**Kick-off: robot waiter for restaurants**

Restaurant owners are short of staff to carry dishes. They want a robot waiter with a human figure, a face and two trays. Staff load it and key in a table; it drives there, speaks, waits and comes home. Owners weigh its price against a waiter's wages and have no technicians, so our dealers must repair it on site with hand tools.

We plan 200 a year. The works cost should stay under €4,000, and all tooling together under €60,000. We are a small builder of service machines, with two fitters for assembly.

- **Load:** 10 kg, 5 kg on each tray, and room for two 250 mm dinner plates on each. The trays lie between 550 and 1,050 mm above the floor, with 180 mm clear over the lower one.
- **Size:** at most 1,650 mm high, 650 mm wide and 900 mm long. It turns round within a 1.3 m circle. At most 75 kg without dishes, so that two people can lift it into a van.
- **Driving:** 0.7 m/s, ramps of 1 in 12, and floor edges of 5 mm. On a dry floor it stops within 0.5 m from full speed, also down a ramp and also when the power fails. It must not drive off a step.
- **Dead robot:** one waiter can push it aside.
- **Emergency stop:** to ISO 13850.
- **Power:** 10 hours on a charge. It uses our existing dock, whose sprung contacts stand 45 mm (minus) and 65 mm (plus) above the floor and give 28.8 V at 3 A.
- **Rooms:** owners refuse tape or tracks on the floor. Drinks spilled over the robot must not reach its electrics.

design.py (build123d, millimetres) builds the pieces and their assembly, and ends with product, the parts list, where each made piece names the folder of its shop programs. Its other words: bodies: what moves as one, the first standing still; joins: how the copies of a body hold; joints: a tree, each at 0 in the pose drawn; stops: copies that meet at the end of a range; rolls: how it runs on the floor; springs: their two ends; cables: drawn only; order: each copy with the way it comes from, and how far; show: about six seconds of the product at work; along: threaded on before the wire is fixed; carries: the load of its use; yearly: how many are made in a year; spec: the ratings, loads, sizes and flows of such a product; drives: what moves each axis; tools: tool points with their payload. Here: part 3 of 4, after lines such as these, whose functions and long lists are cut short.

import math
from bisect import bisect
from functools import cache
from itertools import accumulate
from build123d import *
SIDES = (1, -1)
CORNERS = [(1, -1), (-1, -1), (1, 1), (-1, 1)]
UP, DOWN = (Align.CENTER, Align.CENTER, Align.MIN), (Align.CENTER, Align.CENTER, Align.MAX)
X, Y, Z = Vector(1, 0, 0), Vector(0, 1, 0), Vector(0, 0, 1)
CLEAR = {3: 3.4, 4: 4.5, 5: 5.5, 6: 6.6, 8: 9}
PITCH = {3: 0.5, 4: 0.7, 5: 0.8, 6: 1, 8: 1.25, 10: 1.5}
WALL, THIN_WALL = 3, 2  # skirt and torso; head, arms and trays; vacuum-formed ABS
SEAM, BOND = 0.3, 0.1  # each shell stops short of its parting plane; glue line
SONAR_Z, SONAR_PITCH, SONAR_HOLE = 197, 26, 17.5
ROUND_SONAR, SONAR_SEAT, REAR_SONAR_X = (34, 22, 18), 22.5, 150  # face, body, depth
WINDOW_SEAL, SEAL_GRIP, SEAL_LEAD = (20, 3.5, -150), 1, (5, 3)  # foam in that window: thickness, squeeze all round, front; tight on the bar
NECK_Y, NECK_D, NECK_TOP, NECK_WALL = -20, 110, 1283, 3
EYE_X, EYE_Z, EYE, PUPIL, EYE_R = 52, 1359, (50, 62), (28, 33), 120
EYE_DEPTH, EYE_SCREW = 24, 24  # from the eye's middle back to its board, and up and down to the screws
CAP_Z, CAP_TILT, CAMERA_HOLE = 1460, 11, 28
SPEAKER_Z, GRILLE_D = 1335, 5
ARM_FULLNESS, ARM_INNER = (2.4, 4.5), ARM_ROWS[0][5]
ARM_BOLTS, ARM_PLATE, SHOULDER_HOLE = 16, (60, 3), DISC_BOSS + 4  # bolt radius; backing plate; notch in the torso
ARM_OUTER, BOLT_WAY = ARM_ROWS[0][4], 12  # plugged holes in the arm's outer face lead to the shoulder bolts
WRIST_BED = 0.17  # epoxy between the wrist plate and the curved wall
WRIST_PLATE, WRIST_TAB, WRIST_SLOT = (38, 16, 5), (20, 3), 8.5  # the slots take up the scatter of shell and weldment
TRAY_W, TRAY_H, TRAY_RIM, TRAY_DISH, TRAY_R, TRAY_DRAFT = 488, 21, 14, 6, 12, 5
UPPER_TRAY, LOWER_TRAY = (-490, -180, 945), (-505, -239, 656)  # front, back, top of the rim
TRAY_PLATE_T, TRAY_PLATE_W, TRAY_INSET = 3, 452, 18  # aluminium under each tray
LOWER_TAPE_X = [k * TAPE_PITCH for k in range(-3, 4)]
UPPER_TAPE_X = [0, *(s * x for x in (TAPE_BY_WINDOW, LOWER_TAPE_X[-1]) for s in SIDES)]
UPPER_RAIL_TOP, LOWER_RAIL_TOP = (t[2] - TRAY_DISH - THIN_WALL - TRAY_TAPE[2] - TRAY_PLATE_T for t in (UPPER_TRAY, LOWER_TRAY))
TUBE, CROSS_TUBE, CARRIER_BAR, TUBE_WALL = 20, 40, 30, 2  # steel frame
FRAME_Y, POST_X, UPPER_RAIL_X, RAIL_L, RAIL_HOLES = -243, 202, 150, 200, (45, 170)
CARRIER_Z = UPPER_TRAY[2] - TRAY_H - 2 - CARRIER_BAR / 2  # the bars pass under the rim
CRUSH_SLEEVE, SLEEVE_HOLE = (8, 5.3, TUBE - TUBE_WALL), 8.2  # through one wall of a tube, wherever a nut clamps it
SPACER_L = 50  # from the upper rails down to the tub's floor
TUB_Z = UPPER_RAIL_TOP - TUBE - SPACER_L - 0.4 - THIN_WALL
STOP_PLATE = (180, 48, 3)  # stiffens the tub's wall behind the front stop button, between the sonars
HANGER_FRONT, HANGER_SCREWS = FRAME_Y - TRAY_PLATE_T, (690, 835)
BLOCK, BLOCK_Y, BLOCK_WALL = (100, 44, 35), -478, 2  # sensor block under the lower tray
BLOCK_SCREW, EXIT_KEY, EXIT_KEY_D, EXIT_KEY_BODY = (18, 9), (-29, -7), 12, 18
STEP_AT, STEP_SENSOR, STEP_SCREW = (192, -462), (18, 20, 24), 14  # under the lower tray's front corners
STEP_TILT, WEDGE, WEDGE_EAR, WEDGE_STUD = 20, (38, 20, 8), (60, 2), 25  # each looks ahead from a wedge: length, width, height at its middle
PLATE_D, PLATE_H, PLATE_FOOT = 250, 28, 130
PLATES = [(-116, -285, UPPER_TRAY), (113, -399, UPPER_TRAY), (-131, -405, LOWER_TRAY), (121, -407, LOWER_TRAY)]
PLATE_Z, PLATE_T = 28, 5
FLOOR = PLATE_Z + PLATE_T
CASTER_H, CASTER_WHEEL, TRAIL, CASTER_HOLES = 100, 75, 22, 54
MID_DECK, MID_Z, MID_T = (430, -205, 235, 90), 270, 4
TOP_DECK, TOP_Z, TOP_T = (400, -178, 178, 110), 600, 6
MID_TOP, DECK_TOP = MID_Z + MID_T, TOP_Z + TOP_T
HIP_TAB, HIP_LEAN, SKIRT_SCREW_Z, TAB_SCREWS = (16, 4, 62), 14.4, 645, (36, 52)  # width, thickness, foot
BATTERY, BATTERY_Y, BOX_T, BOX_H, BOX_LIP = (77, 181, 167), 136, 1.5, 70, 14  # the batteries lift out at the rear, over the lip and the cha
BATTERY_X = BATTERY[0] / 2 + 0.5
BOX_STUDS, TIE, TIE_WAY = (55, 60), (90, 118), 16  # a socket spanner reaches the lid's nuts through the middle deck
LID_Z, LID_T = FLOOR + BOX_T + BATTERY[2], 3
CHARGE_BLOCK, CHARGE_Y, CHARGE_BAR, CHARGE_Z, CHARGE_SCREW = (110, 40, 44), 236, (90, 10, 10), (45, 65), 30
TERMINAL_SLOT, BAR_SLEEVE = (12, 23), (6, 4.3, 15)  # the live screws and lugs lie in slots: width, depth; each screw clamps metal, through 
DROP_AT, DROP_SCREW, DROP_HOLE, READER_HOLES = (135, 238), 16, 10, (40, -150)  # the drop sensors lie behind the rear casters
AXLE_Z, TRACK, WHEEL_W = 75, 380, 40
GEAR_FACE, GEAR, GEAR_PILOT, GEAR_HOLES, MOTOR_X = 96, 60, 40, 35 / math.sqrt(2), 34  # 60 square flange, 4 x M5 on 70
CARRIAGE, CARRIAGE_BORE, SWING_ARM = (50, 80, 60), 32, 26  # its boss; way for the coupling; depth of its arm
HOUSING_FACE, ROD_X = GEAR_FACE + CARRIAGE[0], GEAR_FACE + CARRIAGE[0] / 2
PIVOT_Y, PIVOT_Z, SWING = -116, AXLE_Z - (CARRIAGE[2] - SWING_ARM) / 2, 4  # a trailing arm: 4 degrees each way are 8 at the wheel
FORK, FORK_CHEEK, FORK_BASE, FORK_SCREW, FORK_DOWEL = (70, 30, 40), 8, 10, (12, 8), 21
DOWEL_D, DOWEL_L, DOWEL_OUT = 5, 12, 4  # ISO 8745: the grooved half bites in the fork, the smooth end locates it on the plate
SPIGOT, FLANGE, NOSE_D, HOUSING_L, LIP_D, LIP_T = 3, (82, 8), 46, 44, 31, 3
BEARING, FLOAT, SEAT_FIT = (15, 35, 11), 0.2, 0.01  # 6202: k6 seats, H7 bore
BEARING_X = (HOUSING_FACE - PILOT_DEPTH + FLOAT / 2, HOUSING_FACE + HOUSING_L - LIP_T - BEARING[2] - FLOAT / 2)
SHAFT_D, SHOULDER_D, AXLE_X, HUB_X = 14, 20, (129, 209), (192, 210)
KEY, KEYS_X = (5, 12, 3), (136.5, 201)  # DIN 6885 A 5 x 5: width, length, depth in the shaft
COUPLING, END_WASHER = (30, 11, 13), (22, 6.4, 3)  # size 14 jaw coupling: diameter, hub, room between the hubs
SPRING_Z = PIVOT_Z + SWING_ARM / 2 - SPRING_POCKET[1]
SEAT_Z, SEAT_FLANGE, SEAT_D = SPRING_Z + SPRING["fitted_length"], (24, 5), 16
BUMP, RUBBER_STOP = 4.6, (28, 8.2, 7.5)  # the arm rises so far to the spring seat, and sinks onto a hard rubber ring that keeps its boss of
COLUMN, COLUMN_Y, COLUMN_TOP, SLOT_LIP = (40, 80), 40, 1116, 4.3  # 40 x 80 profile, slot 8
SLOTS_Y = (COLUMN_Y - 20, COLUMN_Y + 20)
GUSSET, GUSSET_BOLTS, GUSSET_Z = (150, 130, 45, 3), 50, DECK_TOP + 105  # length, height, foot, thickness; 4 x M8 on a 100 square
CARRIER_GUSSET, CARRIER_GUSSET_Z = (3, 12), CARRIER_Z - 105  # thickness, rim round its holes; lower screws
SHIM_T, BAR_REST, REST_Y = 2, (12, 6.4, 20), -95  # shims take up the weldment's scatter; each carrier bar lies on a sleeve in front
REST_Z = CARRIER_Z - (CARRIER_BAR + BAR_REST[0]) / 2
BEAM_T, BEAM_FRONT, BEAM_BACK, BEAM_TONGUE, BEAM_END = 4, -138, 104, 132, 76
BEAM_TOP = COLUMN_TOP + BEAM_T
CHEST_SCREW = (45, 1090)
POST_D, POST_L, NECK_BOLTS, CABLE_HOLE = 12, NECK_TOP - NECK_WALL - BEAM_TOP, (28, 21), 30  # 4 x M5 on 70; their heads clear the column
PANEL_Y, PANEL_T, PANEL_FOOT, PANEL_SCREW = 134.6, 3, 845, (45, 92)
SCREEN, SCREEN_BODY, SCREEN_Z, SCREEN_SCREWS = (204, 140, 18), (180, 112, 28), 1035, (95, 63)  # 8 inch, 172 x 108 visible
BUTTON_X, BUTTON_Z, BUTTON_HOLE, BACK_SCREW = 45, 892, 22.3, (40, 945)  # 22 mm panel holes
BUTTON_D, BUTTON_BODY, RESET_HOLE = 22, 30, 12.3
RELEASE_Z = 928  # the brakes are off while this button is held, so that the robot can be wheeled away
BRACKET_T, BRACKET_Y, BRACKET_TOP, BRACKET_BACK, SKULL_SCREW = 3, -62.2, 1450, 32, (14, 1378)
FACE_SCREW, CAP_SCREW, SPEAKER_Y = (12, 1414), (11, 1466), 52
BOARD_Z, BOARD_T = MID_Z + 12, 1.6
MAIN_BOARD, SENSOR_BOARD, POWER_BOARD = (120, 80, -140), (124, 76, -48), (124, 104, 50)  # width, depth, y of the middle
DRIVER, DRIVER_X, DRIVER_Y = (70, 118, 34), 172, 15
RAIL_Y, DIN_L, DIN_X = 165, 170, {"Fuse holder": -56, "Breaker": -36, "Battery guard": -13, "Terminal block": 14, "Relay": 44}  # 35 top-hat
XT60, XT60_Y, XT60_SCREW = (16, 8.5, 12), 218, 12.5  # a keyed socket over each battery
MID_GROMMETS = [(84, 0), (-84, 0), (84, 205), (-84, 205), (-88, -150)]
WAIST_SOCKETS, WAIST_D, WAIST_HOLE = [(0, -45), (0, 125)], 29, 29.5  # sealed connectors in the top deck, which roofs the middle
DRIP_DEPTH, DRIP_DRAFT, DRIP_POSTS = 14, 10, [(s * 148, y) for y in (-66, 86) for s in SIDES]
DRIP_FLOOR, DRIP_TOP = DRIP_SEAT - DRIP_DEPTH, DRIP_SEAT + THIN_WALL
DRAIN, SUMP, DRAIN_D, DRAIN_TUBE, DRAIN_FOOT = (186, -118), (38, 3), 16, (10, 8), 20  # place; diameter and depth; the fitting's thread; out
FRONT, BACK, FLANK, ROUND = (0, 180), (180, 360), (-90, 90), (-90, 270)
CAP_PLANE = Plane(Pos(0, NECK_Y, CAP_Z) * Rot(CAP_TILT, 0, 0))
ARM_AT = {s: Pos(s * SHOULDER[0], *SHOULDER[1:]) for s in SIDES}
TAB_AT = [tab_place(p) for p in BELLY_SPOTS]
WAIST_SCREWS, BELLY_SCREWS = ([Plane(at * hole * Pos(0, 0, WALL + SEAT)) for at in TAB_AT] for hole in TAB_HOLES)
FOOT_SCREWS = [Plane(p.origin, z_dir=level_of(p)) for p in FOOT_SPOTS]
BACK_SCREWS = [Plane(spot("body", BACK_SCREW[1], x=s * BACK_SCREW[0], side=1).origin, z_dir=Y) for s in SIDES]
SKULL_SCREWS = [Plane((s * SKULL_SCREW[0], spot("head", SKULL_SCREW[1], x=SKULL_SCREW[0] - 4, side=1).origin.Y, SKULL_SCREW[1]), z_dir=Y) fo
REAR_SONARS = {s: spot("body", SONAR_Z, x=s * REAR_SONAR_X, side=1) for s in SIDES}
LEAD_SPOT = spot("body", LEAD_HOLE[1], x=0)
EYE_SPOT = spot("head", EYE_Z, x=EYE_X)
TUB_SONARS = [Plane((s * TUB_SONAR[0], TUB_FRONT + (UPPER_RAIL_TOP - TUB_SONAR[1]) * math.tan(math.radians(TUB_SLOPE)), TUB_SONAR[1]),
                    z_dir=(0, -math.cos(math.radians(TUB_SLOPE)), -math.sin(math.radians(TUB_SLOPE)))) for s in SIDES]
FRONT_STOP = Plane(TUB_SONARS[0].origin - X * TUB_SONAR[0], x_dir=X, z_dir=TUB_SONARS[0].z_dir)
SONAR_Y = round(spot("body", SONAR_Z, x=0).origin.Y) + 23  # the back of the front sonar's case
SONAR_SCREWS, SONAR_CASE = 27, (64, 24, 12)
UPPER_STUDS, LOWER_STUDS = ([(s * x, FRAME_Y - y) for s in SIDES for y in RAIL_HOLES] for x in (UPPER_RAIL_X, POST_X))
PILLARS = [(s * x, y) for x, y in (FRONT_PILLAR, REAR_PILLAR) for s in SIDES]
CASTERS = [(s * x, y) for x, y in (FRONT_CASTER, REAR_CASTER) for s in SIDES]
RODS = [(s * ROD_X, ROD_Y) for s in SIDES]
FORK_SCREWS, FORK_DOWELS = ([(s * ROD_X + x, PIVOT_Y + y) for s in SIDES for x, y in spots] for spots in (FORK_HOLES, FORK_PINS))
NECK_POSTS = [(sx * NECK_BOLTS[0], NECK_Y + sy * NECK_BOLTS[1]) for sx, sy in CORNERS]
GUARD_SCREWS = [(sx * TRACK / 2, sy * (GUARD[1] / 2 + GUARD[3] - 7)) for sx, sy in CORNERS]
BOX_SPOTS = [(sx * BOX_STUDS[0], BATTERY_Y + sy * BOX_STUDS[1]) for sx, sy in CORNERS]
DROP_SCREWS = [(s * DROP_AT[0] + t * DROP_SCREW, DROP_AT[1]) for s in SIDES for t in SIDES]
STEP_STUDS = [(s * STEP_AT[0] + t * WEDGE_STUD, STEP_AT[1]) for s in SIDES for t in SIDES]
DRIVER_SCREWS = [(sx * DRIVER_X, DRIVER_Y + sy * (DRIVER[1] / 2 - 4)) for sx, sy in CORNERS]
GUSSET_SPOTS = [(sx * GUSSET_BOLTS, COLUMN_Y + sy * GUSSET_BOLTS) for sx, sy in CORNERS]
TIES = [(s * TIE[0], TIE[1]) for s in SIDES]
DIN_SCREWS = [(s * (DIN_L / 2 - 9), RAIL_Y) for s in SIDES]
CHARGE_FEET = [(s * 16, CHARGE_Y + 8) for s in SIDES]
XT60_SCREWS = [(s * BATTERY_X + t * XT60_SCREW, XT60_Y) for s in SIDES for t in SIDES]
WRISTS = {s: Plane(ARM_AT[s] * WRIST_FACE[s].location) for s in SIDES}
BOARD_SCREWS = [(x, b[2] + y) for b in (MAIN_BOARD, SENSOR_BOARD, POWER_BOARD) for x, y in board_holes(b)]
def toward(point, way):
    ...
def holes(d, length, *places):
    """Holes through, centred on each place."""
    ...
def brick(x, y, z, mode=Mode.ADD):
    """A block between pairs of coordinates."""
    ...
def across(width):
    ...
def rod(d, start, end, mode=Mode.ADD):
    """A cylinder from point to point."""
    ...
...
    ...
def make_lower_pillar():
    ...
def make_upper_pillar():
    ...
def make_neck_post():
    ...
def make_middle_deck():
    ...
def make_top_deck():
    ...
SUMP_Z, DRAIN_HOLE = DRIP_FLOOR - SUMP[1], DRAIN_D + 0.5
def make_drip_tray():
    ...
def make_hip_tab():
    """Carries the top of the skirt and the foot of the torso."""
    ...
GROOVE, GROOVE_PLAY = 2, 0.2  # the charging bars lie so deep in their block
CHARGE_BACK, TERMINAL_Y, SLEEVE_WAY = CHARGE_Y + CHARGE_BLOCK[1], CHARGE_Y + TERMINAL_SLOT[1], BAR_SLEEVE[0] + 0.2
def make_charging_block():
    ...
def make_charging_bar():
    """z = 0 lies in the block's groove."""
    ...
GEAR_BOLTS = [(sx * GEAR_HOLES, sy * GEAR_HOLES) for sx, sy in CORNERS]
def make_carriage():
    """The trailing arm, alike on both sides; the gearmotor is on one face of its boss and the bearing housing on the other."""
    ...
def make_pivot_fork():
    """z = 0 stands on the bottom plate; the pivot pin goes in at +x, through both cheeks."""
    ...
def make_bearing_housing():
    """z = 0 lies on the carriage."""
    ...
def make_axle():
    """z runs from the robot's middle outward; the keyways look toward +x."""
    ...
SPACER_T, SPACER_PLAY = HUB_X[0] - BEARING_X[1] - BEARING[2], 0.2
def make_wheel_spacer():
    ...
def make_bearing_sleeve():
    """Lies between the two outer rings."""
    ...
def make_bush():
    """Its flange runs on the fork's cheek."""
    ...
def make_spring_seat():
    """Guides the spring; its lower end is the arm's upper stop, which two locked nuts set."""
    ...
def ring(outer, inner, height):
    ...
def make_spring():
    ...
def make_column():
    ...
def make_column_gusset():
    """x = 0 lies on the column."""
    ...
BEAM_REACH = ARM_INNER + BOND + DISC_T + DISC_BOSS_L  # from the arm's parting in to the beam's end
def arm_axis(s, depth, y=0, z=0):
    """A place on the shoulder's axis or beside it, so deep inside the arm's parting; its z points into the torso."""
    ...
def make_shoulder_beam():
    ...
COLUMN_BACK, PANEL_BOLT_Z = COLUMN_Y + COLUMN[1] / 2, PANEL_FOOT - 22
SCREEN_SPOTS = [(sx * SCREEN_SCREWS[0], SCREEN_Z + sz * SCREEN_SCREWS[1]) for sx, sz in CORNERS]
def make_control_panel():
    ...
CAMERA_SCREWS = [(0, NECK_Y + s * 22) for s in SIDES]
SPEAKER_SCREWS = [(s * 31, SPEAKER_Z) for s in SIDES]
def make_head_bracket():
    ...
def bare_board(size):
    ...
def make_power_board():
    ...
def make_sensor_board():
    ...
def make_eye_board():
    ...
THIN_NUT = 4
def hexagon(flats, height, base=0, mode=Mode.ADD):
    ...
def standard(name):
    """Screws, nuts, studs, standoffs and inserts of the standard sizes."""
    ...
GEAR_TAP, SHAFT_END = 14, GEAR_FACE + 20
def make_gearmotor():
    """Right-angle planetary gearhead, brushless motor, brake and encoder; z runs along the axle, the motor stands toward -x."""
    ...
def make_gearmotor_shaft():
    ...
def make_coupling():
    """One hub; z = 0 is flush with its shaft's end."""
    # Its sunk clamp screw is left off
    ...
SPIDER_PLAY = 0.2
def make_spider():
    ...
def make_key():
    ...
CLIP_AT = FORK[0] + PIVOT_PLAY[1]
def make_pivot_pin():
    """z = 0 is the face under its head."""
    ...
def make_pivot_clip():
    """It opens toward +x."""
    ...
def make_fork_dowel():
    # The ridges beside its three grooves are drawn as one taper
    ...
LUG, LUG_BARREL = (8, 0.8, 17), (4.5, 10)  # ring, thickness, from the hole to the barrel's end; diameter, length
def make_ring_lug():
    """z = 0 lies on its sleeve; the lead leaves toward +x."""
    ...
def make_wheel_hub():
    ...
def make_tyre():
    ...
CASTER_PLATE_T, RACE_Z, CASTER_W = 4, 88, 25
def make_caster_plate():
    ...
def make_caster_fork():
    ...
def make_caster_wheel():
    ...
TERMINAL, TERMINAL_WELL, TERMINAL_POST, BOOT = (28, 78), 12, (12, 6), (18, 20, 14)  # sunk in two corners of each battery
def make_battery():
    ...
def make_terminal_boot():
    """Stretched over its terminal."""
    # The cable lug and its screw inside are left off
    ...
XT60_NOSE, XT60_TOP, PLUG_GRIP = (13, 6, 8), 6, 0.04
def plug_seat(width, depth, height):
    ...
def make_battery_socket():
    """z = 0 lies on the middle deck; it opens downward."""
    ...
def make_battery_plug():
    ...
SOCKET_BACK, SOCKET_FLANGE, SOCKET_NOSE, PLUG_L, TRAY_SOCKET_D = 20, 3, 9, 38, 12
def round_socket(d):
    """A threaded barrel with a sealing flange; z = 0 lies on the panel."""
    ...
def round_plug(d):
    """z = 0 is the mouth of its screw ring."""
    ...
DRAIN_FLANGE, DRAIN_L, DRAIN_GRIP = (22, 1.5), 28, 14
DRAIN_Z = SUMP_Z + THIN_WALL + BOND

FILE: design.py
def make_drain_fitting():
    """z = 0 lies in the tray's sump, on a sealing ring; the tube is pushed in from below."""
    with BuildPart() as fitting:
        Cylinder(DRAIN_FLANGE[0] / 2, DRAIN_FLANGE[1], align=UP)
        rod(DRAIN_D, (0, 0, -12), (0, 0, 0))
        rod(DRAIN_D - 1.5, (0, 0, -DRAIN_L), (0, 0, 0))
        holes(DRAIN_TUBE[1], 3 * DRAIN_L, Pos())
        holes(DRAIN_TUBE[0] - PLUG_GRIP, 2 * DRAIN_GRIP, (0, 0, -DRAIN_L))
    return fitting.part


SONAR_PLUG, SONAR_PLUG_OUT = (10, 5, 10), 6


def sonar_socket(back):
    with Locations((0, 0, back - SONAR_PLUG_OUT)):
        plug_seat(*SONAR_PLUG)


def make_sonar_plug():
    """z = 0 is its lead's end."""
    with BuildPart() as plug:
        Box(*SONAR_PLUG, align=UP)
    return plug.part


def make_driver():
    width, length, height = DRIVER
    with BuildPart() as driver:
        Box(width, length, 3, align=UP)
        Box(width, length - 20, height, align=UP)
        for x in range(-6, 13, 6):
            brick((x - 1.5, x + 1.5), across(length), (height - 8, height), Mode.SUBTRACT)
        holes(CLEAR[4], 10, *[(0, y - DRIVER_Y) for _, y in DRIVER_SCREWS[1:3]])
    return driver.part


MAIN_PORTS = BOARD_T + 12


def make_main_board():
    with BuildPart() as board:
        add(bare_board(MAIN_BOARD))
        brick(across(40), (-26, 6), (BOARD_T, 16))  # heat sink
        brick(across(92), (22, 38), (BOARD_T, MAIN_PORTS))  # sockets
        for s in SIDES:
            brick((s * 44, s * 58), across(30), (BOARD_T, MAIN_PORTS))
    return board.part


DIN = (35, 27, 7.5, 1)  # EN 60715: over the lips, web, height, sheet
DIN_SHOULDER = 50


def make_din_rail():
    lips, web, height, t = DIN
    with BuildPart() as rail:
        brick(across(DIN_L), across(web), (0, height))
        brick(across(DIN_L), across(lips), (height - t, height))
        brick(across(DIN_L), across(web - 2 * t), (t, height), Mode.SUBTRACT)
        holes(CLEAR[4], 10, *[(x, 0) for x, _ in DIN_SCREWS])
    return rail.part


def din_device(width, nose):
    lips, web, height, t = DIN
    with BuildPart() as device:
        brick(across(width), across(80), (3, DIN_SHOULDER))
        if nose:
            brick(across(width), across(45), (DIN_SHOULDER, DIN_SHOULDER + nose))
        brick(across(width), across(lips - 1.4), (0, height), Mode.SUBTRACT)  # its catches snap under the lips
        brick(across(width), across(lips), (height - t, height), Mode.SUBTRACT)
    return device.part


def bushing(hole, bore, length):
    with BuildPart() as grommet:
        Cylinder(hole / 2, length, align=DOWN)
        Cylinder(hole / 2 + 2, 1.5, align=UP)
        holes(bore, 3 * length, Pos())
    return grommet.part


def make_hole_plug():
    with BuildPart() as plug:
        Cylinder(BOLT_WAY / 2 - 0.1, 6, align=DOWN)
        with Locations((0, 0, -THIN_WALL - 0.4)):
            Cone(BOLT_WAY / 2 - 0.5, BOLT_WAY / 2 + 0.35, 4, align=DOWN)
        Cylinder(BOLT_WAY / 2 - 1, 8, align=DOWN, mode=Mode.SUBTRACT)
        for turn in (0, 60, 120):
            Box(2 * BOLT_WAY, 2.5, 8, rotation=(0, 0, turn), align=DOWN, mode=Mode.SUBTRACT)
        Cone(BOLT_WAY / 2 + 1.5, BOLT_WAY / 2, 0.8, align=UP)
    return plug.part


HOLDER_REACH, CLIP_DROP = (PANEL_Y - COLUMN_BACK) / 2, 4


def make_cable_holder():
    """z = 0 sticks to the column; the tie's loop stands round the trunk."""
    with BuildPart() as holder:
        Box(25, 25, 3, align=UP)
        Box(8, 5, HOLDER_REACH, align=UP)
        rod(29, (0, -2.5, HOLDER_REACH), (0, 2.5, HOLDER_REACH))
        holes(26, 10, toward((0, 0, HOLDER_REACH), Y))
    return holder.part


def make_cable_clip():
    with BuildPart() as clip:
        Box(14, 14, 1.5, align=UP)
        Box(8, 8, 2 * CLIP_DROP, align=UP)
        holes(4.4, 10, toward((0, 0, CLIP_DROP), Y))
    return clip.part


def tube_plug(size):
    """z = 0 lies on the tube's end."""
    with BuildPart() as plug:
        with BuildSketch():
            RectangleRounded(size, size, 1.5 * TUBE_WALL)
        extrude(amount=3)
        fillet(plug.edges().group_by(Axis.Z)[-1], 1.5)
        with BuildSketch():
            RectangleRounded(size - 2 * TUBE_WALL, size - 2 * TUBE_WALL, TUBE_WALL / 2)
            Rectangle(size - 4 * TUBE_WALL, size - 4 * TUBE_WALL, mode=Mode.SUBTRACT)
        extrude(amount=-10)
    return plug.part


def make_front_sonar():
    """z = 0 is its back."""
    with BuildPart() as sonar:
        Box(*SONAR_CASE, align=UP)
        for s in SIDES:
            rod(16, (s * SONAR_PITCH / 2, 0, 0), (s * SONAR_PITCH / 2, 0, 25.5))
            rod(11, (s * SONAR_PITCH / 2, 0, 22), (s * SONAR_PITCH / 2, 0, 26), Mode.SUBTRACT)
        holes(CLEAR[3], 30, *[(s * SONAR_SCREWS, 0) for s in SIDES])
        sonar_socket(0)
    return sonar.part


def make_round_sonar():
    face, body, depth = ROUND_SONAR
    with BuildPart() as sonar:
        Cone(face / 2, face / 2 - 2, 2, align=UP)
        Cylinder(body / 2, depth, align=DOWN)
        rod(16, (0, 0, 1.4), (0, 0, 2), Mode.SUBTRACT)
        sonar_socket(-depth)
    return sonar.part


def make_drop_sensor():
    with BuildPart() as sensor:
        Box(42, 14, 3, align=UP)
        Box(22, 14, 20, align=UP)
        holes(CLEAR[3], 10, *[(s * DROP_SCREW, 0) for s in SIDES])
    return sensor.part


def make_step_sensor():
    """z = 0 lies on its wedge; its two lenses look along +z."""
    with BuildPart() as sensor:
        Box(STEP_SENSOR[0], 2 * STEP_SCREW + 8, 2, align=UP)
        Box(*STEP_SENSOR, align=UP)
        holes(8, 2, *[(0, s * 5, STEP_SENSOR[2]) for s in SIDES])
        holes(CLEAR[3], 6, *[(0, s * STEP_SCREW) for s in SIDES])
    return sensor.part


def make_ranger():
    with BuildPart() as ranger:
        Box(*RANGER, align=(Align.CENTER, Align.MIN, Align.MIN))
    return ranger.part


def make_screen():
    """z = 0 lies on the control panel."""
    with BuildPart() as screen:
        with BuildSketch():
            RectangleRounded(*SCREEN[:2], SCREEN_R)
        extrude(amount=SCREEN[2])
        fillet(screen.edges().group_by(Axis.Z)[-1], 2)
        Box(*SCREEN_BODY, align=DOWN)
        brick(across(172), across(108), (SCREEN[2] - 1.5, SCREEN[2]), Mode.SUBTRACT)
        holes(4, 20, *[(x, z - SCREEN_Z) for x, z in SCREEN_SPOTS])
    return screen.part


def make_screen_seal():
    width, t = SCREEN_TAPE
    with BuildPart() as seal:
        with BuildSketch():
            RectangleRounded(SCREEN[0] + 2 * t, SCREEN[1] + 2 * t, SCREEN_R + t)
            RectangleRounded(*SCREEN[:2], SCREEN_R, mode=Mode.SUBTRACT)
        extrude(amount=width)
    return seal.part


def make_screen_glass():
    with BuildPart() as glass:
        brick(across(172), across(108), (SCREEN[2] - 1.5, SCREEN[2] - 0.5))
    return glass.part


def panel_button(d, body, bezel, mushroom=False):
    """A threaded barrel for a panel hole; z = 0 is the panel's face."""
    with BuildPart() as button:
        rod(d, (0, 0, -12), (0, 0, 0))
        rod(d - 2, (0, 0, -body), (0, 0, 0))
        rod(1.3 * d, (0, 0, 0), (0, 0, bezel))
        rod(d - 2, (0, 0, bezel), (0, 0, bezel + 3))
        if mushroom:
            rod(40, (0, 0, bezel + 3), (0, 0, bezel + 17))
            fillet(button.edges().sort_by(Axis.Z)[-1], 7)
    return button.part


def button_nut(d):
    with BuildPart() as nut:
        hexagon(d + 3, 3)
        holes(d, 10, Pos())
    return nut.part


CAMERA = (32, 24)


def make_camera():
    with BuildPart() as camera:
        Box(16, 52, 2, align=UP)
        Box(CAMERA[0], CAMERA[0], CAMERA[1], align=UP)
        Cylinder(CAMERA_HOLE / 2 - 1, 48, align=UP)
        holes(CLEAR[3], 6, *[(0, y - NECK_Y) for _, y in CAMERA_SCREWS])
    return camera.part


SPEAKER = (50, 22)


def make_speaker():
    with BuildPart() as speaker:
        Box(70, 12, 2, align=UP)
        Box(SPEAKER[0], SPEAKER[0], SPEAKER[1], align=UP)
        with Locations((0, 0, SPEAKER[1])):
            Cone(8, 20, 5, align=DOWN, mode=Mode.SUBTRACT)
        holes(CLEAR[3], 6, *[(x, 0) for x, _ in SPEAKER_SCREWS])
    return speaker.part


def make_slot_nut():
    """z = 0 bears on the inside of the slot's lips; x runs along the slot."""
    with BuildPart() as nut:
        with BuildSketch(Plane.YZ):
            Polygon(*mirrored([(3.9, 3), (3.9, 0), (9.5, 0), (9.5, -2), (6, -5.5)]), align=None)
        extrude(amount=10, both=True)
        holes(8, 20, Pos())
    return nut.part


def make_tub_spacer():
    with BuildPart() as spacer:
        hexagon(8, SPACER_L)
        holes(5, 24, Pos(), Pos(0, 0, SPACER_L))
    return spacer.part


def make_dinner_plate():
    foot, edge = PLATE_FOOT / 2, PLATE_D / 2
    with BuildPart() as plate:
        with BuildSketch(Plane.XZ):
            with BuildLine():
                under = Spline((foot, 4), (foot + 16, 12), (foot + 30, PLATE_H - 9), (edge, PLATE_H - 2.5))
                over = Spline((edge, PLATE_H), (foot + 29, PLATE_H - 5), (foot + 14, 15.5), (foot - 8, 7.5), tangents=[(-1, -0.1), (-1, 0)])
                Line(under @ 1, over @ 0)
                Polyline(over @ 1, (0, 7.5), (0, 3), (foot - 5, 3), (foot - 4, 0), (foot - 1, 0), under @ 0)
            make_face()
        revolve(axis=Axis.Z)
    return plate.part


# ================================================================ where the copies lie
def up(z, points):
    return [Pos(x, y, z) for x, y in points]


def down(z, points):
    return [Pos(x, y, z) * Rot(180, 0, 0) for x, y in points]


def rearward(y, points):
    return [Plane((x, y, z), x_dir=X, z_dir=Y).location for x, z in points]


def forward(y, points):
    return [Plane((x, y, z), x_dir=X, z_dir=-Y).location for x, z in points]


def both(x, other):
    return [(s * x, other) for s in SIDES]


def on_axles(*places):
    """Places along the left axle, then the same on the right."""
    return [Rot(0, 0, turn) * Pos(0, 0, AXLE_Z) * Rot(0, 90, 0) * place for turn in (0, 180) for place in places]


def on_column(z, out):
    """In the column's four side slots, so far from its face."""
    return [Plane((s * (COLUMN[0] / 2 + out), y, z), x_dir=Z, z_dir=s * X).location for s in SIDES for y in SLOTS_Y]


def upright(point, way):
    return Plane(point, x_dir=X, z_dir=way).location


EYES = [Pos(s * EYE_X, EYE_SPOT.origin.Y, EYE_Z) * Rot(0, 90 - 90 * s, 0) for s in SIDES]

EYE_BACK = EYE_SPOT.origin.Y + EYE_DEPTH + BOARD_T
BLOCK_Z, PANEL_FACE = LOWER_RAIL_TOP - BLOCK[2], PANEL_Y + PANEL_T
RANGER_Y = BLOCK_Y - BLOCK[1] / 2 + BLOCK_WALL + 0.5
HANGER_SPOTS = [p for z in HANGER_SCREWS for p in both(POST_X, z)]
HOLDERS_Z, CLIPS_Y, CLIP_X = (775, 1000), (-300, -420), 120
WEDGES = down(LOWER_RAIL_TOP, both(*STEP_AT))
TERMINALS = [(s * BATTERY_X + t * TERMINAL[0], BATTERY_Y + TERMINAL[1]) for s in SIDES for t in SIDES]
SONARS = [p.offset(BOND) for p in (*TUB_SONARS, *REAR_SONARS.values())]
SONAR_PLUGS = [*(p.offset(-ROUND_SONAR[2] - SONAR_PLUG_OUT) for p in SONARS), Plane((0, SONAR_Y + SONAR_PLUG_OUT, SONAR_Z), x_dir=X, z_dir=-Y)]
TRAY_SOCKET, FLIP = LEAD_SPOT.offset(BOND), Rot(180, 0, 0)
ARM_PLATE_DEPTH = ARM_INNER - THIN_WALL - BOND - ARM_PLATE[1]
FLANKS = [Rot(0, 0, turn) * Plane.XZ.location for turn in (0, 180)]
CHARGE_SPOTS = [(s * CHARGE_SCREW, z) for z in CHARGE_Z for s in SIDES]
LUG_SPOTS, WAVE_WASHER = CHARGE_SPOTS[2:0:-1], (9, 4.3, 0.5)  # plus on the upper bar, minus on the lower; DIN 137
LUGS = [Plane((x, TERMINAL_Y, z), x_dir=x * X, z_dir=-Y).location for x, z in LUG_SPOTS]
BAR_WASHERS = [upright((x, TERMINAL_Y - LUG[1] * ((x, z) in LUG_SPOTS), z), -Y) for x, z in CHARGE_SPOTS]
AT = {
    "Caster": up(0, CASTERS),
    "Caster wheel": [Pos(x, y + TRAIL, CASTER_WHEEL / 2) * Rot(0, 90, 0) for x, y in CASTERS],
    "Axle": on_axles(Pos()),
    "Carriage": up(AXLE_Z, both(ROD_X, 0)),
    "Bush": [toward((s * ROD_X + t * CARRIAGE[0] / 2, PIVOT_Y, PIVOT_Z), t * X) for s in SIDES for t in SIDES],
    "Pivot fork": [Pos(s * ROD_X, PIVOT_Y, FLOOR) * Rot(0, 0, 90 + 90 * s) for s in SIDES],
    "Pivot pin": [Plane((s * (ROD_X - FORK[0] / 2), PIVOT_Y, PIVOT_Z), x_dir=-Z, z_dir=s * X).location for s in SIDES],
    "Coupling": on_axles(Pos(0, 0, SHAFT_END), Pos(0, 0, AXLE_X[0]) * FLIP),
    "Bearing": on_axles(*(Pos(0, 0, x) for x in BEARING_X)),
    "Key": on_axles(*(Pos(d / 2 - KEY[2], 0, x) for x, d in zip(KEYS_X, (SHAFT_D, BEARING[0])))),
    "Grommet": [*up(MID_TOP, MID_GROMMETS), Pos(0, (COLUMN_BACK + PANEL_Y) / 2, PANEL_FOOT + PANEL_T / 2), *up(BEAM_TOP, [(0, NECK_Y)]), *up(NECK_TOP + BRACKET_T, [(0, NECK_Y)])],
    "Slot nut": [*(at for z in (GUSSET_Z, CARRIER_GUSSET_Z, CARRIER_Z) for at in on_column(z, -SLOT_LIP)), Plane((0, COLUMN_BACK - SLOT_LIP, PANEL_BOLT_Z), x_dir=Z, z_dir=Y).location],
    "Neck post": [*up(BEAM_TOP, NECK_POSTS), *rearward(BRACKET_Y, both(*SKULL_SCREW)), *up(MID_TOP, DRIP_POSTS)],
    "Tray rail": [upright((s * x, FRAME_Y, top - TUBE / 2), -Y) for x, top in ((UPPER_RAIL_X, UPPER_RAIL_TOP), (POST_X, LOWER_RAIL_TOP)) for s in SIDES],
    "Crush sleeve": [*up(UPPER_RAIL_TOP - TUBE, UPPER_STUDS), *up(LOWER_RAIL_TOP - TUBE, LOWER_STUDS), *rearward(FRAME_Y + TUBE_WALL, HANGER_SPOTS)],
    "Tube plug": [*forward(FRAME_Y - RAIL_L, both(POST_X, LOWER_RAIL_TOP - TUBE / 2)), *down(TRAY_POST_Z, both(POST_X, FRAME_Y + TUBE / 2))],
    "Cross plug": [Plane((s * CROSS_L / 2, FRAME_Y + CROSS_TUBE / 2, UPPER_RAIL_TOP - CROSS_TUBE / 2), x_dir=Y, z_dir=s * X).location for s in SIDES],
    "Cable holder": [*forward(COLUMN_Y - COLUMN[1] / 2, [(0, z) for z in HOLDERS_Z]), *rearward(COLUMN_BACK, [(0, HOLDERS_Z[0])])],
    "Tray tape": [Pos(x, (front + back) / 2, top - TRAY_DISH - THIN_WALL) for (front, back, top), row in ((UPPER_TRAY, UPPER_TAPE_X), (LOWER_TRAY, LOWER_TAPE_X)) for x in row],
    "Cable clip": [*down(LOWER_RAIL_TOP, [(0, y) for y in CLIPS_Y]), *(at * Rot(0, 0, 90) for at in down(LOWER_RAIL_TOP, both(CLIP_X, STEP_AT[1])))],
    "Hole plug": [arm_axis(s, -ARM_OUTER, y, z) * FLIP for s in SIDES for y, z in ARM_HOLES],
}
# Standard fasteners: size, and places. Loose nuts lock by nylon or in pairs; every screw of the chassis, the drives and the column has medium threadlocker.
FASTENERS = {
    "Caster screw": ("ISO4762 M6x10", down(CASTER_H - CASTER_PLATE_T, [(x + sx * CASTER_HOLES / 2, y + sy * CASTER_HOLES / 2) for x, y in CASTERS for sx, sy in CORNERS])),
    "Housing screw": ("ISO4762 M5x70", on_axles(*up(HOUSING_FACE + FLANGE[1], GEAR_BOLTS))),
    "Wheel screw": ("ISO7380 M6x16", on_axles(Pos(0, 0, HUB_X[1] + END_WASHER[2]))),
    "Fork screw": ("ISO7380 M6x14", down(PLATE_Z, FORK_SCREWS)),
    "Guide rod": ("ISO4017 M8x150", down(PLATE_Z, RODS)),
    "Preload nut": ("ISO4035 M8", [Pos(x, y, SEAT_Z + SEAT_FLANGE[1] + z) for x, y in RODS for z in (0, THIN_NUT)]),
    "Guard screw": ("ISO7380 M4x8", up(FLOOR + BOX_T, GUARD_SCREWS)),
    "Box stud": ("STUD M5x15", down(FLOOR + BOX_T, BOX_SPOTS)),
    "Box nut": ("ISO10511 M5", down(PLATE_Z, BOX_SPOTS)),
    "Tie rod": ("ROD M5x200", up(PLATE_Z + 192, TIES)),
    "Lid nut": ("ISO10511 M5", [*up(LID_Z + LID_T, TIES), *down(PLATE_Z, TIES)]),
    "Bar screw": ("ISO4762 M4x25", [at * Pos(0, 0, WAVE_WASHER[2]) for at in BAR_WASHERS]),
    "Charger screw": ("ISO4762 M5x50", up(FLOOR + CHARGE_BLOCK[2], CHARGE_FEET)),
    "Drop screw": ("ISO4762 M3x8", up(FLOOR + 3, DROP_SCREWS)),
    "Pillar screw": ("ISO7380 M8x20", [*down(PLATE_Z, PILLARS), *up(DECK_TOP, PILLARS)]),
    "Pillar stud": ("ROD M8x35", up(MID_Z + MID_T / 2 + 17.5, PILLARS)),
    "Board standoff": ("STANDOFF M3x12", up(MID_Z, BOARD_SCREWS)),
    "Board screw": ("ISO4762 M3x8", up(BOARD_Z + BOARD_T, BOARD_SCREWS)),
    "Deck screw": ("ISO7380 M4x8", [*up(MID_TOP + 3, DRIVER_SCREWS), *up(MID_TOP + DIN[3], DIN_SCREWS)]),
    "Socket screw": ("ISO4762 M3x6", up(MID_TOP + 2, XT60_SCREWS)),
    "Sonar insert": ("INSERT M3x6", rearward(SONAR_Y - SONAR_CASE[2], both(SONAR_SCREWS, SONAR_Z))),
    "Sonar screw": ("ISO4762 M3x16", rearward(SONAR_Y, both(SONAR_SCREWS, SONAR_Z))),
    "Column screw": ("ISO4762 M8x25", [*down(TOP_Z, [(0, y) for y in SLOTS_Y]), *up(BEAM_TOP, [(0, y) for y in SLOTS_Y])]),
    "Gusset bolt": ("ISO4762 M8x20", up(DECK_TOP + GUSSET[3], GUSSET_SPOTS)),
    "Gusset nut": ("ISO10511 M8", down(TOP_Z, GUSSET_SPOTS)),
    "Slot screw": ("ISO4762 M8x12", [*on_column(GUSSET_Z, GUSSET[3]), *on_column(CARRIER_GUSSET_Z, CARRIER_GUSSET[0]), toward((0, COLUMN_BACK + PANEL_T, PANEL_BOLT_Z), Y)]),
    "Carrier screw": ("ISO4762 M8x16", on_column(CARRIER_Z, CARRIER_GUSSET[0] + SHIM_T + TUBE_WALL)),
    "Carrier nut": ("CLINCH M6", [toward((s * COLUMN[0] / 2, REST_Y, REST_Z), -s * X) for s in SIDES]),
    "Carrier bolt": ("ISO4762 M6x30", [toward((s * (GUSSET_FACE + BAR_REST[2]), REST_Y, REST_Z), s * X) for s in SIDES]),
    "Tab screw": ("ISO4762 M4x10", [at * Pos(-x, 0, HIP_TAB[1]) for at in TAB_AT for x in TAB_SCREWS]),
    "Post screw": ("ISO7380 M5x12", [*down(COLUMN_TOP, NECK_POSTS), *forward(BRACKET_Y - BRACKET_T, both(*SKULL_SCREW)), *down(MID_Z, DRIP_POSTS), *up(DRIP_TOP + BOND, DRIP_POSTS)]),
    "Skirt screw": ("ISO7380-2 M4x10", [p.location for p in FOOT_SCREWS + WAIST_SCREWS]),
    "Torso screw": ("ISO7380-2 M4x10", [p.location for p in BELLY_SCREWS + BACK_SCREWS]),
    "Block insert": ("INSERT M4x8", [*rearward(BEAM_FRONT, both(*CHEST_SCREW)), *rearward(BRACKET_Y - BRACKET_T, both(*FACE_SCREW))]),
    "Chest screw": ("ISO4762 M4x12", rearward(BEAM_FRONT + BEAM_T, both(*CHEST_SCREW))),
    "Tray stud": ("STUD M5x30", [*down(UPPER_RAIL_TOP + TRAY_PLATE_T, UPPER_STUDS), *down(LOWER_RAIL_TOP + TRAY_PLATE_T, LOWER_STUDS)]),
    "Shelf nut": ("ISO10511 M5", down(LOWER_RAIL_TOP - TUBE, LOWER_STUDS)),
    "Hanger screw": ("ISO7380 M5x30", forward(HANGER_FRONT, HANGER_SPOTS[:2])),
    "Hanger bolt": ("ISO7380 M5x35", forward(HANGER_FRONT, HANGER_SPOTS[2:])),
    "Hanger nut": ("ISO10511 M5", [*rearward(FRAME_Y + TUBE, HANGER_SPOTS[:2]), *rearward(FRAME_Y + TUBE + WRIST_TAB[1], HANGER_SPOTS[2:])]),
    "Wrist screw": ("ISO7380 M5x12", [p.offset(BOND + WRIST_TAB[1]).location for p in WRISTS.values()]),
    "Block stud": ("STUD M3x10", down(LOWER_RAIL_TOP + TRAY_PLATE_T, BLOCK_SCREWS)),
    "Block nut": ("ISO10511 M3", down(LOWER_RAIL_TOP - BLOCK_WALL, BLOCK_SCREWS)),
    "Step stud": ("STUD M3x10", down(LOWER_RAIL_TOP + TRAY_PLATE_T, STEP_STUDS)),
    "Step nut": ("ISO10511 M3", down(LOWER_RAIL_TOP - WEDGE_EAR[1], STEP_STUDS)),
    "Step insert": ("INSERT M3x6", [at * hole for at in WEDGES for hole in WEDGE_HOLES]),
    "Step screw": ("ISO4762 M3x8", [at * hole * Pos(0, 0, 2) for at in WEDGES for hole in WEDGE_HOLES]),
    "Tub screw": ("ISO7380 M5x12", down(TUB_Z, UPPER_STUDS)),
    "Shoulder nut": ("CLINCH M6", [arm_axis(s, BEAM_REACH + BEAM_T, y, z) for s in SIDES for y, z in ARM_HOLES]),
    "Shoulder bolt": ("ISO4762 M6x55", [arm_axis(s, ARM_PLATE_DEPTH, y, z) * FLIP for s in SIDES for y, z in ARM_HOLES]),
    "Panel standoff": ("STANDOFF M4x12", rearward(PANEL_Y, both(*BACK_SCREW))),
    "Screen screw": ("ISO4762 M4x10", forward(PANEL_Y, SCREEN_SPOTS)),
    "Panel screw": ("ISO7380 M4x8", up(BEAM_TOP + PANEL_T, both(*PANEL_SCREW))),
    "Neck screw": ("ISO4762 M5x16", up(NECK_TOP + BRACKET_T, NECK_POSTS)),
    "Head screw": ("ISO4762 M3x6", [*up(BRACKET_TOP + 2, CAMERA_SCREWS), *rearward(SPEAKER_Y + 2, SPEAKER_SCREWS)]),
    "Eye screw": ("TAPPING 2.2x6.5", rearward(EYE_BACK, [(sx * EYE_X, EYE_Z + sz * EYE_SCREW) for sx in SIDES for sz in SIDES])),
    "Face screw": ("ISO4762 M4x10", rearward(BRACKET_Y, both(*FACE_SCREW))),
    "Cap insert": ("INSERT M3x6", rearward(BRACKET_BACK - BRACKET_T, both(*CAP_SCREW))),
    "Cap screw": ("ISO4762 M3x8", rearward(BRACKET_BACK, both(*CAP_SCREW))),
    "Skull screw": ("ISO7380 M5x12", [p.location for p in SKULL_SCREWS]),
}


def fasteners(name):
    size, places = FASTENERS[name]
    return [at * standard(size) for at in places]


def placed(piece, places):
    return [at * piece for at in places]


if __name__ == "__main__":
    assembly = Compound(children=[
        make_bottom_plate(),  # Bottom plate-1
        *placed(make_caster_bracket(), AT["Caster"]),  # Caster bracket
        *placed(make_caster_plate(), AT["Caster"]),  # Caster plate
        *placed(make_caster_fork(), AT["Caster"]),  # Caster fork
        *placed(make_caster_wheel(), AT["Caster wheel"]),  # Caster wheel
        *placed(make_carriage(), AT["Carriage"]),  # Carriage
        *placed(make_bush(), AT["Bush"]),  # Bush
        *placed(make_pivot_fork(), AT["Pivot fork"]),  # Pivot fork
        *placed(make_pivot_pin(), AT["Pivot pin"]),  # Pivot pin
        *placed(make_pivot_clip(), [at * Pos(0, 0, CLIP_AT) for at in AT["Pivot pin"]]),  # Pivot clip
        *placed(make_fork_dowel(), down(FLOOR - DOWEL_OUT + DOWEL_L, FORK_DOWELS)),  # Fork dowel
        *placed(make_gearmotor(), AT["Axle"]),  # Gearmotor
        *placed(make_gearmotor_shaft(), AT["Axle"]),  # Gearmotor shaft
        *placed(make_coupling(), AT["Coupling"]),  # Coupling
        *placed(make_spider(), on_axles(Pos(0, 0, SHAFT_END + SPIDER_PLAY))),  # Spider
        *placed(make_bearing_housing(), on_axles(Pos(0, 0, HOUSING_FACE))),  # Bearing housing
        *placed(ring(BEARING[1], 21.8, BEARING[2]), AT["Bearing"]),  # Bearing outer ring
        *placed(ring(21.4, BEARING[0], BEARING[2]), AT["Bearing"]),  # Bearing inner ring
        *placed(make_bearing_sleeve(), on_axles(Pos(0, 0, BEARING_X[0] + BEARING[2]))),  # Bearing sleeve
        *placed(make_axle(), AT["Axle"]),  # Axle
        *placed(make_key(), AT["Key"]),  # Key
        *placed(make_wheel_spacer(), on_axles(Pos(0, 0, HUB_X[0] - SPACER_T))),  # Wheel spacer
        *placed(make_wheel_hub(), AT["Axle"]),  # Wheel hub
        *placed(make_tyre(), AT["Axle"]),  # Tyre
        *placed(ring(*END_WASHER), on_axles(Pos(0, 0, HUB_X[1]))),  # Wheel washer
        *placed(ring(*RUBBER_STOP), up(FLOOR, RODS)),  # Rubber stop
        *placed(make_spring(), up(SPRING_Z, RODS)),  # Spring
        *placed(make_spring_seat(), up(SEAT_Z, RODS)),  # Spring seat
        *placed(make_splash_guard(), up(0, both(TRACK / 2, 0))),  # Splash guard
        Pos(0, BATTERY_Y, FLOOR) * make_battery_box(),  # Battery box-1
        *placed(make_battery(), up(FLOOR + BOX_T, both(BATTERY_X, BATTERY_Y))),  # Battery
        *placed(make_terminal_boot(), up(LID_Z - TERMINAL_WELL, TERMINALS)),  # Terminal boot
        Pos(0, TIE[1], LID_Z) * make_battery_lid(),  # Battery lid-1
        make_charging_block(),  # Charging block-1
        *placed(make_charging_bar(), rearward(CHARGE_BACK - GROOVE, [(0, z) for z in CHARGE_Z])),  # Charging bar
        *placed(ring(*BAR_SLEEVE), rearward(TERMINAL_Y, CHARGE_SPOTS)),  # Bar sleeve
        *placed(make_ring_lug(), LUGS),  # Ring lug
        *placed(ring(*WAVE_WASHER), BAR_WASHERS),  # Bar washer
        *placed(make_drop_sensor(), up(FLOOR, both(*DROP_AT))),  # Drop sensor
        *placed(make_lower_pillar(), [at * Rot(0, 0, 30) for at in up(FLOOR, PILLARS)]),  # Lower pillar
        make_middle_deck(),  # Middle deck-1
        *placed(bushing(CABLE_HOLE, CABLE_HOLE - 4, 8), AT["Grommet"]),  # Grommet
        *placed(make_battery_socket(), up(MID_TOP, both(BATTERY_X, XT60_Y))),  # Battery socket
        *placed(make_battery_plug(), up(MID_TOP - XT60[2], both(BATTERY_X, XT60_Y))),  # Battery plug
        Pos(0, MAIN_BOARD[2], BOARD_Z) * make_main_board(),  # Main board-1
        Pos(0, SENSOR_BOARD[2], BOARD_Z) * make_sensor_board(),  # Sensor board-1
        Pos(0, POWER_BOARD[2], BOARD_Z) * make_power_board(),  # Power board-1
        *placed(make_driver(), [Pos(0, DRIVER_Y) * Rot(0, 0, turn) * Pos(DRIVER_X, 0, MID_TOP) for turn in (0, 180)]),  # Motor driver
        Pos(0, RAIL_Y, MID_TOP) * make_din_rail(),  # Mounting rail-1
        Pos(DIN_X["Fuse holder"], RAIL_Y, MID_TOP) * din_device(17.5, 14),  # Fuse holder-1
        Pos(DIN_X["Breaker"], RAIL_Y, MID_TOP) * din_device(17.5, 22),  # Breaker-1
        Pos(DIN_X["Battery guard"], RAIL_Y, MID_TOP) * din_device(22.5, 10),  # Battery guard-1
        Pos(DIN_X["Terminal block"], RAIL_Y, MID_TOP) * din_device(24, 0),  # Terminal block-1
        Pos(DIN_X["Relay"], RAIL_Y, MID_TOP) * din_device(30, 25),  # Relay-1
        make_sonar_bracket(),  # Sonar bracket-1
        upright((0, SONAR_Y, SONAR_Z), -Y) * make_front_sonar(),  # Front sonar-1
        *placed(make_upper_pillar(), up(MID_TOP, PILLARS)),  # Upper pillar
        make_drip_tray(),  # Drip tray-1
        Pos(*DRAIN, DRAIN_Z) * make_drain_fitting(),  # Drain fitting-1
        Pos(*DRAIN, SUMP_Z - BOND) * FLIP * button_nut(DRAIN_D),  # Drain nut-1
        Pos(*DRAIN, DRAIN_FOOT) * ring(*DRAIN_TUBE, DRAIN_Z - DRAIN_L + DRAIN_GRIP - DRAIN_FOOT),  # Drain tube-1
        make_top_deck(),  # Top deck-1
        *placed(round_socket(WAIST_D), up(DECK_TOP, WAIST_SOCKETS)),  # Waist socket
        *placed(button_nut(WAIST_D), down(TOP_Z, WAIST_SOCKETS)),  # Waist nut
        *placed(round_plug(WAIST_D), up(DECK_TOP + SOCKET_FLANGE, WAIST_SOCKETS)),  # Waist plug
        *placed(make_hip_tab(), TAB_AT),  # Hip tab
        Pos(0, COLUMN_Y, DECK_TOP) * make_column(),  # Column-1
        *placed(make_column_gusset(), [Pos(0, COLUMN_Y, DECK_TOP) * Rot(0, 0, turn) * Pos(COLUMN[0] / 2, 0) for turn in (0, 180)]),  # Column gusset
        *placed(make_slot_nut(), AT["Slot nut"]),  # Slot nut
        *placed(make_carrier_gusset(), [Plane.YZ.offset(x).location for x in (COLUMN[0] / 2, -GUSSET_FACE)]),  # Carrier gusset
        *placed(ring(*BAR_REST), [toward((s * GUSSET_FACE, REST_Y, REST_Z), s * X) for s in SIDES]),  # Bar rest
        *placed(make_carrier_shim(), [Pos(x, COLUMN_Y, CARRIER_Z) * Plane.YZ.location for x in (GUSSET_FACE, -GUSSET_FACE - SHIM_T)]),  # Carrier shim
        *placed(make_cable_holder(), AT["Cable holder"]),  # Cable holder
        make_shoulder_beam(),  # Shoulder beam-1
        *placed(make_neck_post(), AT["Neck post"]),  # Neck post
        make_control_panel(),  # Control panel-1
        upright((0, PANEL_FACE, SCREEN_Z), Y) * make_screen(),  # Screen-1
        upright((0, PANEL_FACE, SCREEN_Z), Y) * make_screen_glass(),  # Screen glass-1
        upright((0, PANEL_FACE + 1, SCREEN_Z), Y) * make_screen_seal(),  # Screen seal-1
        *placed(panel_button(BUTTON_D, BUTTON_BODY, 14, True), [upright((-BUTTON_X, PANEL_FACE, BUTTON_Z), Y), FRONT_STOP.location]),  # Stop button
        upright((BUTTON_X, PANEL_FACE, BUTTON_Z), Y) * panel_button(BUTTON_D, BUTTON_BODY, 14),  # Power switch-1
        *placed(button_nut(BUTTON_D), [*forward(PANEL_Y, both(BUTTON_X, BUTTON_Z)), FRONT_STOP.offset(-THIN_WALL - STOP_PLATE[2]).location * FLIP]),  # Button nut
        upright((0, PANEL_FACE, BUTTON_Z), Y) * panel_button(EXIT_KEY_D, EXIT_KEY_BODY, 14),  # Reset button-1
        upright((0, PANEL_Y, BUTTON_Z), -Y) * button_nut(EXIT_KEY_D),  # Reset nut-1
        upright((0, PANEL_FACE, RELEASE_Z), Y) * panel_button(EXIT_KEY_D, EXIT_KEY_BODY, 14),  # Release button-1
        upright((0, PANEL_Y, RELEASE_Z), -Y) * button_nut(EXIT_KEY_D),  # Release nut-1
        make_skirt_front(),  # Skirt front-1
        make_left_lap_strip(),  # Left lap strip-1
        make_right_lap_strip(),  # Right lap strip-1
        TRAY_SOCKET.location * round_socket(TRAY_SOCKET_D),  # Tray socket-1
        LEAD_SPOT.offset(-WALL - BOND).location * FLIP * button_nut(TRAY_SOCKET_D),  # Socket nut-1
        TRAY_SOCKET.offset(SOCKET_FLANGE).location * round_plug(TRAY_SOCKET_D),  # Tray plug-1
        make_skirt_left(),  # Skirt left-1
        make_skirt_right(),  # Skirt right-1
        Plane.YZ.location * make_skirt_rib(),  # Skirt rib-1
        *placed(make_round_sonar(), [p.location for p in SONARS]),  # Round sonar
        *placed(make_sonar_plug(), [p.location for p in SONAR_PLUGS]),  # Sonar plug
        make_chest(),  # Chest-1
        make_chest_block(),  # Chest block-1
        *placed(make_waist_rib(), FLANKS),  # Waist rib
        *placed(make_shoulder_rib(), FLANKS),  # Shoulder rib
        make_hip_seal(FRONT),  # Chest seal-1
        make_back(),  # Back-1
        make_hip_seal(BACK),  # Back seal-1
        upright((0, WINDOW_SEAL[2], CARRIER_Z), Y) * make_window_seal(),  # Window seal-1
        *placed(make_carrier_bar(), [Plane((s * BAR_X, BAR_START, CARRIER_Z), x_dir=s * X, z_dir=Y).location for s in SIDES]),  # Carrier bar
        Pos(0, FRAME_Y + CROSS_TUBE / 2, UPPER_RAIL_TOP - CROSS_TUBE / 2) * Rot(0, 90, 0) * make_cross_tube(),  # Cross tube-1
        *placed(make_tray_post(), up(TRAY_POST_Z, both(POST_X, FRAME_Y + TUBE / 2))),  # Tray post
        *placed(make_tray_rail(), AT["Tray rail"]),  # Tray rail
        *placed(tube_plug(TUBE), AT["Tube plug"]),  # Tube plug
        *placed(tube_plug(CROSS_TUBE), AT["Cross plug"]),  # Cross plug
        *placed(ring(*CRUSH_SLEEVE), AT["Crush sleeve"]),  # Crush sleeve
        make_hanger(),  # Hanger-1
        *placed(make_cable_clip(), AT["Cable clip"]),  # Cable clip
        *placed(make_step_wedge(), WEDGES),  # Step wedge
        *placed(make_step_sensor(), [at * WEDGE_SEAT * Rot(0, 0, 90) for at in WEDGES]),  # Step sensor
        make_lower_tray(),  # Lower tray-1
        Pos(0, BLOCK_Y, BLOCK_Z) * make_sensor_block(),  # Sensor block-1

        Pos(0, BLOCK_Y, BLOCK_Z) * WINDOW_SEAT * make_block_window(),  # Block window-1
        Pos(0, RANGER_Y, BLOCK_Z + BLOCK_WALL + BOND) * make_ranger(),  # Infrared ranger-1
        Pos(*EXIT_KEY) * Pos(0, BLOCK_Y, BLOCK_Z) * Rot(180, 0, 0) * panel_button(EXIT_KEY_D, EXIT_KEY_BODY, 7),  # Exit key-1
        Pos(*EXIT_KEY) * Pos(0, BLOCK_Y, BLOCK_Z + BLOCK_WALL) * button_nut(EXIT_KEY_D),  # Key nut-1
        make_tray_plate(),  # Tray plate-1
        *placed(make_tray_tape(), AT["Tray tape"]),  # Tray tape
        make_upper_tray(),  # Upper tray-1
        *placed(make_tub_spacer(), up(UPPER_RAIL_TOP - TUBE - SPACER_L, UPPER_STUDS)),  # Tub spacer
        make_tub(),  # Tub-1
        FRONT_STOP.offset(-THIN_WALL - STOP_PLATE[2]).location * make_stop_plate(),  # Stop plate-1
        *placed(make_shoulder_disc(), [arm_axis(s, ARM_INNER + BOND) for s in SIDES]),  # Shoulder disc
        *placed(make_arm_plate(), [arm_axis(s, ARM_PLATE_DEPTH) for s in SIDES]),  # Arm plate
        *placed(make_wrist_plate(), [p.offset(-THIN_WALL - WRIST_BED - WRIST_PLATE[2]).location for p in WRISTS.values()]),  # Wrist plate
        *placed(make_wrist_tab(), [Pos(0, 0, HANGER_SCREWS[1]) * Rot(0, turn, 0) for turn in (0, 180)]),  # Wrist tab
        ARM_AT[1] * make_left_arm_inner(),  # Left arm inner-1
        ARM_AT[1] * make_left_arm_outer(),  # Left arm outer-1
        ARM_AT[-1] * make_right_arm_inner(),  # Right arm inner-1
        ARM_AT[-1] * make_right_arm_outer(),  # Right arm outer-1
        *placed(make_arm_rib(), [ARM_AT[s] * Plane.YZ.location for s in SIDES]),  # Arm rib
        *placed(make_hole_plug(), AT["Hole plug"]),  # Hole plug
        make_collar(),  # Collar-1
        make_neck(),  # Neck-1
        make_head_bracket(),  # Head bracket-1
        Pos(0, NECK_Y, BRACKET_TOP) * make_camera(),  # Positioning camera-1
        upright((0, SPEAKER_Y, SPEAKER_Z), Y) * make_speaker(),  # Speaker-1
        make_face_mask(),  # Face mask-1
        make_face_block(),  # Face block-1
        *placed(make_head_rib(), [Pos(0, NECK_Y) * at for at in FLANKS]),  # Head rib
        *placed(make_eye_lens(), EYES),  # Eye lens
        *placed(make_pupil(), EYES),  # Pupil
        *placed(make_eye_board(), forward(EYE_BACK, both(EYE_X, EYE_Z))),  # Eye board
        CAP_PLANE.location * make_cap(),  # Cap-1
        make_cap_block(),  # Cap block-1
        make_skull(),  # Skull-1
        *placed(make_dinner_plate(), [Pos(x, y, tray[2] - TRAY_DISH) for x, y, tray in PLATES]),  # Dinner plate
        *fasteners("Caster screw"),  # Caster screw
        *fasteners("Housing screw"),  # Housing screw
        *fasteners("Wheel screw"),  # Wheel screw
        *fasteners("Fork screw"),  # Fork screw
        *fasteners("Guide rod"),  # Guide rod
        *fasteners("Preload nut"),  # Preload nut
        *fasteners("Guard screw"),  # Guard screw
        *fasteners("Box stud"),  # Box stud
        *fasteners("Box nut"),  # Box nut
        *fasteners("Tie rod"),  # Tie rod
        *fasteners("Lid nut"),  # Lid nut
        *fasteners("Bar screw"),  # Bar screw
        *fasteners("Charger screw"),  # Charger screw
        *fasteners("Drop screw"),  # Drop screw
        *fasteners("Pillar screw"),  # Pillar screw
        *fasteners("Pillar stud"),  # Pillar stud
        *fasteners("Board standoff"),  # Board standoff
        *fasteners("Board screw"),  # Board screw
        *fasteners("Deck screw"),  # Deck screw
        *fasteners("Socket screw"),  # Socket screw
        *fasteners("Sonar insert"),  # Sonar insert
        *fasteners("Sonar screw"),  # Sonar screw
        *fasteners("Column screw"),  # Column screw
        *fasteners("Gusset bolt"),  # Gusset bolt
        *fasteners("Gusset nut"),  # Gusset nut
        *fasteners("Slot screw"),  # Slot screw
        *fasteners("Carrier screw"),  # Carrier screw
        *fasteners("Carrier nut"),  # Carrier nut
        *fasteners("Carrier bolt"),  # Carrier bolt
        *fasteners("Tab screw"),  # Tab screw
        *fasteners("Post screw"),  # Post screw
        *fasteners("Skirt screw"),  # Skirt screw
        *fasteners("Torso screw"),  # Torso screw
        *fasteners("Block insert"),  # Block insert
        *fasteners("Chest screw"),  # Chest screw
        *fasteners("Tray stud"),  # Tray stud
        *fasteners("Shelf nut"),  # Shelf nut
        *fasteners("Hanger screw"),  # Hanger screw
        *fasteners("Hanger bolt"),  # Hanger bolt
        *fasteners("Hanger nut"),  # Hanger nut
        *fasteners("Wrist screw"),  # Wrist screw
        *fasteners("Block stud"),  # Block stud
        *fasteners("Block nut"),  # Block nut
        *fasteners("Step stud"),  # Step stud
        *fasteners("Step nut"),  # Step nut
        *fasteners("Step insert"),  # Step insert
        *fasteners("Step screw"),  # Step screw
        *fasteners("Tub screw"),  # Tub screw
        *fasteners("Shoulder nut"),  # Shoulder nut
        *fasteners("Shoulder bolt"),  # Shoulder bolt
        *fasteners("Panel standoff"),  # Panel standoff
        *fasteners("Screen screw"),  # Screen screw
        *fasteners("Panel screw"),  # Panel screw
        *fasteners("Neck screw"),  # Neck screw
        *fasteners("Head screw"),  # Head screw
        *fasteners("Eye screw"),  # Eye screw
        *fasteners("Face screw"),  # Face screw
        *fasteners("Cap insert"),  # Cap insert
        *fasteners("Cap screw"),  # Cap screw
        *fasteners("Skull screw"),  # Skull screw
    ])


# ================================================================ the product
WHITE, RED, BLACK = "#f4f1e8 plastic", "#d2261a plastic", "#111111 plastic"
STEEL, BAR_STEEL, AXLE_STEEL = "mild steel S235", "free-cutting steel 11SMnPb30", "steel C45"
SHEET_ALU, BAR_ALU, PROFILE_ALU, BRASS, ACETAL = "aluminium 5052-H32", "aluminium 6061-T6", "aluminium 6063-T6", "brass C360", "acetal (POM)"
MADE = {
    ("ABS", WHITE): ["Skirt left", "Skirt right", "Chest", "Back", "Face mask", "Skull", "Left arm inner", "Left arm outer", "Right arm inner", "Right arm outer", "Chest block", "Face block", "Cap block",
                     "Sonar bracket", "Skirt rib", "Waist rib", "Shoulder rib", "Head rib", "Arm rib"],
    ("foam", "black rubber"): ["Window seal"],
    ("ABS", RED): ["Skirt front", "Left lap strip", "Right lap strip", "Cap", "Shoulder disc"],
    ("ABS", BLACK): ["Collar", "Neck", "Upper tray", "Lower tray", "Tub", "Step wedge", "Drip tray"],
    ("ABS", "#2b2b2b plastic"): ["Sensor block"],
    ("resin", "#cfe8ff plastic"): ["Eye lens"],
    ("resin", "#1428b4 plastic"): ["Pupil"],
    (STEEL, "dark grey paint"): ["Bottom plate", "Caster bracket"],
    (STEEL, "black paint"): ["Carrier bar", "Cross tube", "Tray post", "Tray rail"],
    (STEEL, "zinc steel"): ["Battery box", "Battery lid", "Hip tab", "Column gusset", "Carrier gusset", "Carrier shim", "Arm plate", "Wrist plate", "Wrist tab"],
    (BAR_STEEL, "zinc steel"): ["Lower pillar", "Wheel spacer"],
    (AXLE_STEEL, "steel"): ["Axle"],
    ("spring steel", "blackened steel"): ["Spring"],
    (SHEET_ALU, "aluminium"): ["Splash guard", "Middle deck", "Top deck", "Shoulder beam", "Head bracket", "Tray plate", "Control panel", "Stop plate"],
    (SHEET_ALU, "#111111 paint"): ["Hanger"],
    (BAR_ALU, "aluminium"): ["Carriage", "Pivot fork", "Bearing housing", "Bearing sleeve", "Upper pillar", "Neck post"],
    (PROFILE_ALU, "aluminium"): ["Column"],
    (ACETAL, "white plastic"): ["Bush", "Spring seat"],
    (ACETAL, "black plastic"): ["Charging block"],
    (BRASS, "nickel"): ["Charging bar"],
    ("FR4", "green plastic"): ["Power board", "Sensor board", "Eye board"],
}
GEARMOTOR = "brushless gear motor 24 V 60 W 3000 rpm, right-angle gearhead 30:1, spring-applied brake 0.15 N m 24 V 5 W, Hall sensors and 500-line encoder"
CASTER, WHEEL, TOUCH_SCREEN = "swivel castor 75 x 25, polyurethane, ball races, 100 high", "drive wheel 150 x 40, polyurethane on aluminium, bore 15 with keyway", "touch screen 8 inch 12 V 4 W"


def unit(name, finish, grams, **more):
    return {"bought": name, "finish": finish, "grams": grams, **more}


def taps(d, *ends):
    return [{"male": False, "d": d, "pitch": PITCH[d], "from": list(a), "to": list(b)} for a, b in ends]


def panel_thread(d, male):
    return [{"male": male, "d": d, "pitch": 1, "from": [0, 0, 0], "to": [0, 0, -12 if male else 3]}]


def socket_threads(d):
    return [*panel_thread(d, True), {"male": True, "d": d, "pitch": 1, "from": [0, 0, SOCKET_FLANGE], "to": [0, 0, SOCKET_FLANGE + SOCKET_NOSE]}]


def ring_thread(d):
    return [{"male": False, "d": d, "pitch": 1, "from": [0, 0, 0], "to": [0, 0, SOCKET_NOSE]}]


BOUGHT = {
    "Caster plate": unit(CASTER, "zinc steel", 170), "Caster fork": unit(CASTER, "zinc steel", 150), "Caster wheel": unit(CASTER, "grey rubber", 110),
    "Gearmotor": unit(GEARMOTOR, "dark grey paint", 2350, threads=taps(5, *(((x, y, GEAR_FACE), (x, y, GEAR_FACE - GEAR_TAP)) for x, y in GEAR_BOLTS))),
    "Gearmotor shaft": unit(GEARMOTOR, "steel", 48),
    "Coupling": unit("clamp hub of a size 14 jaw coupling, bore 14 with keyway", "aluminium", 20),
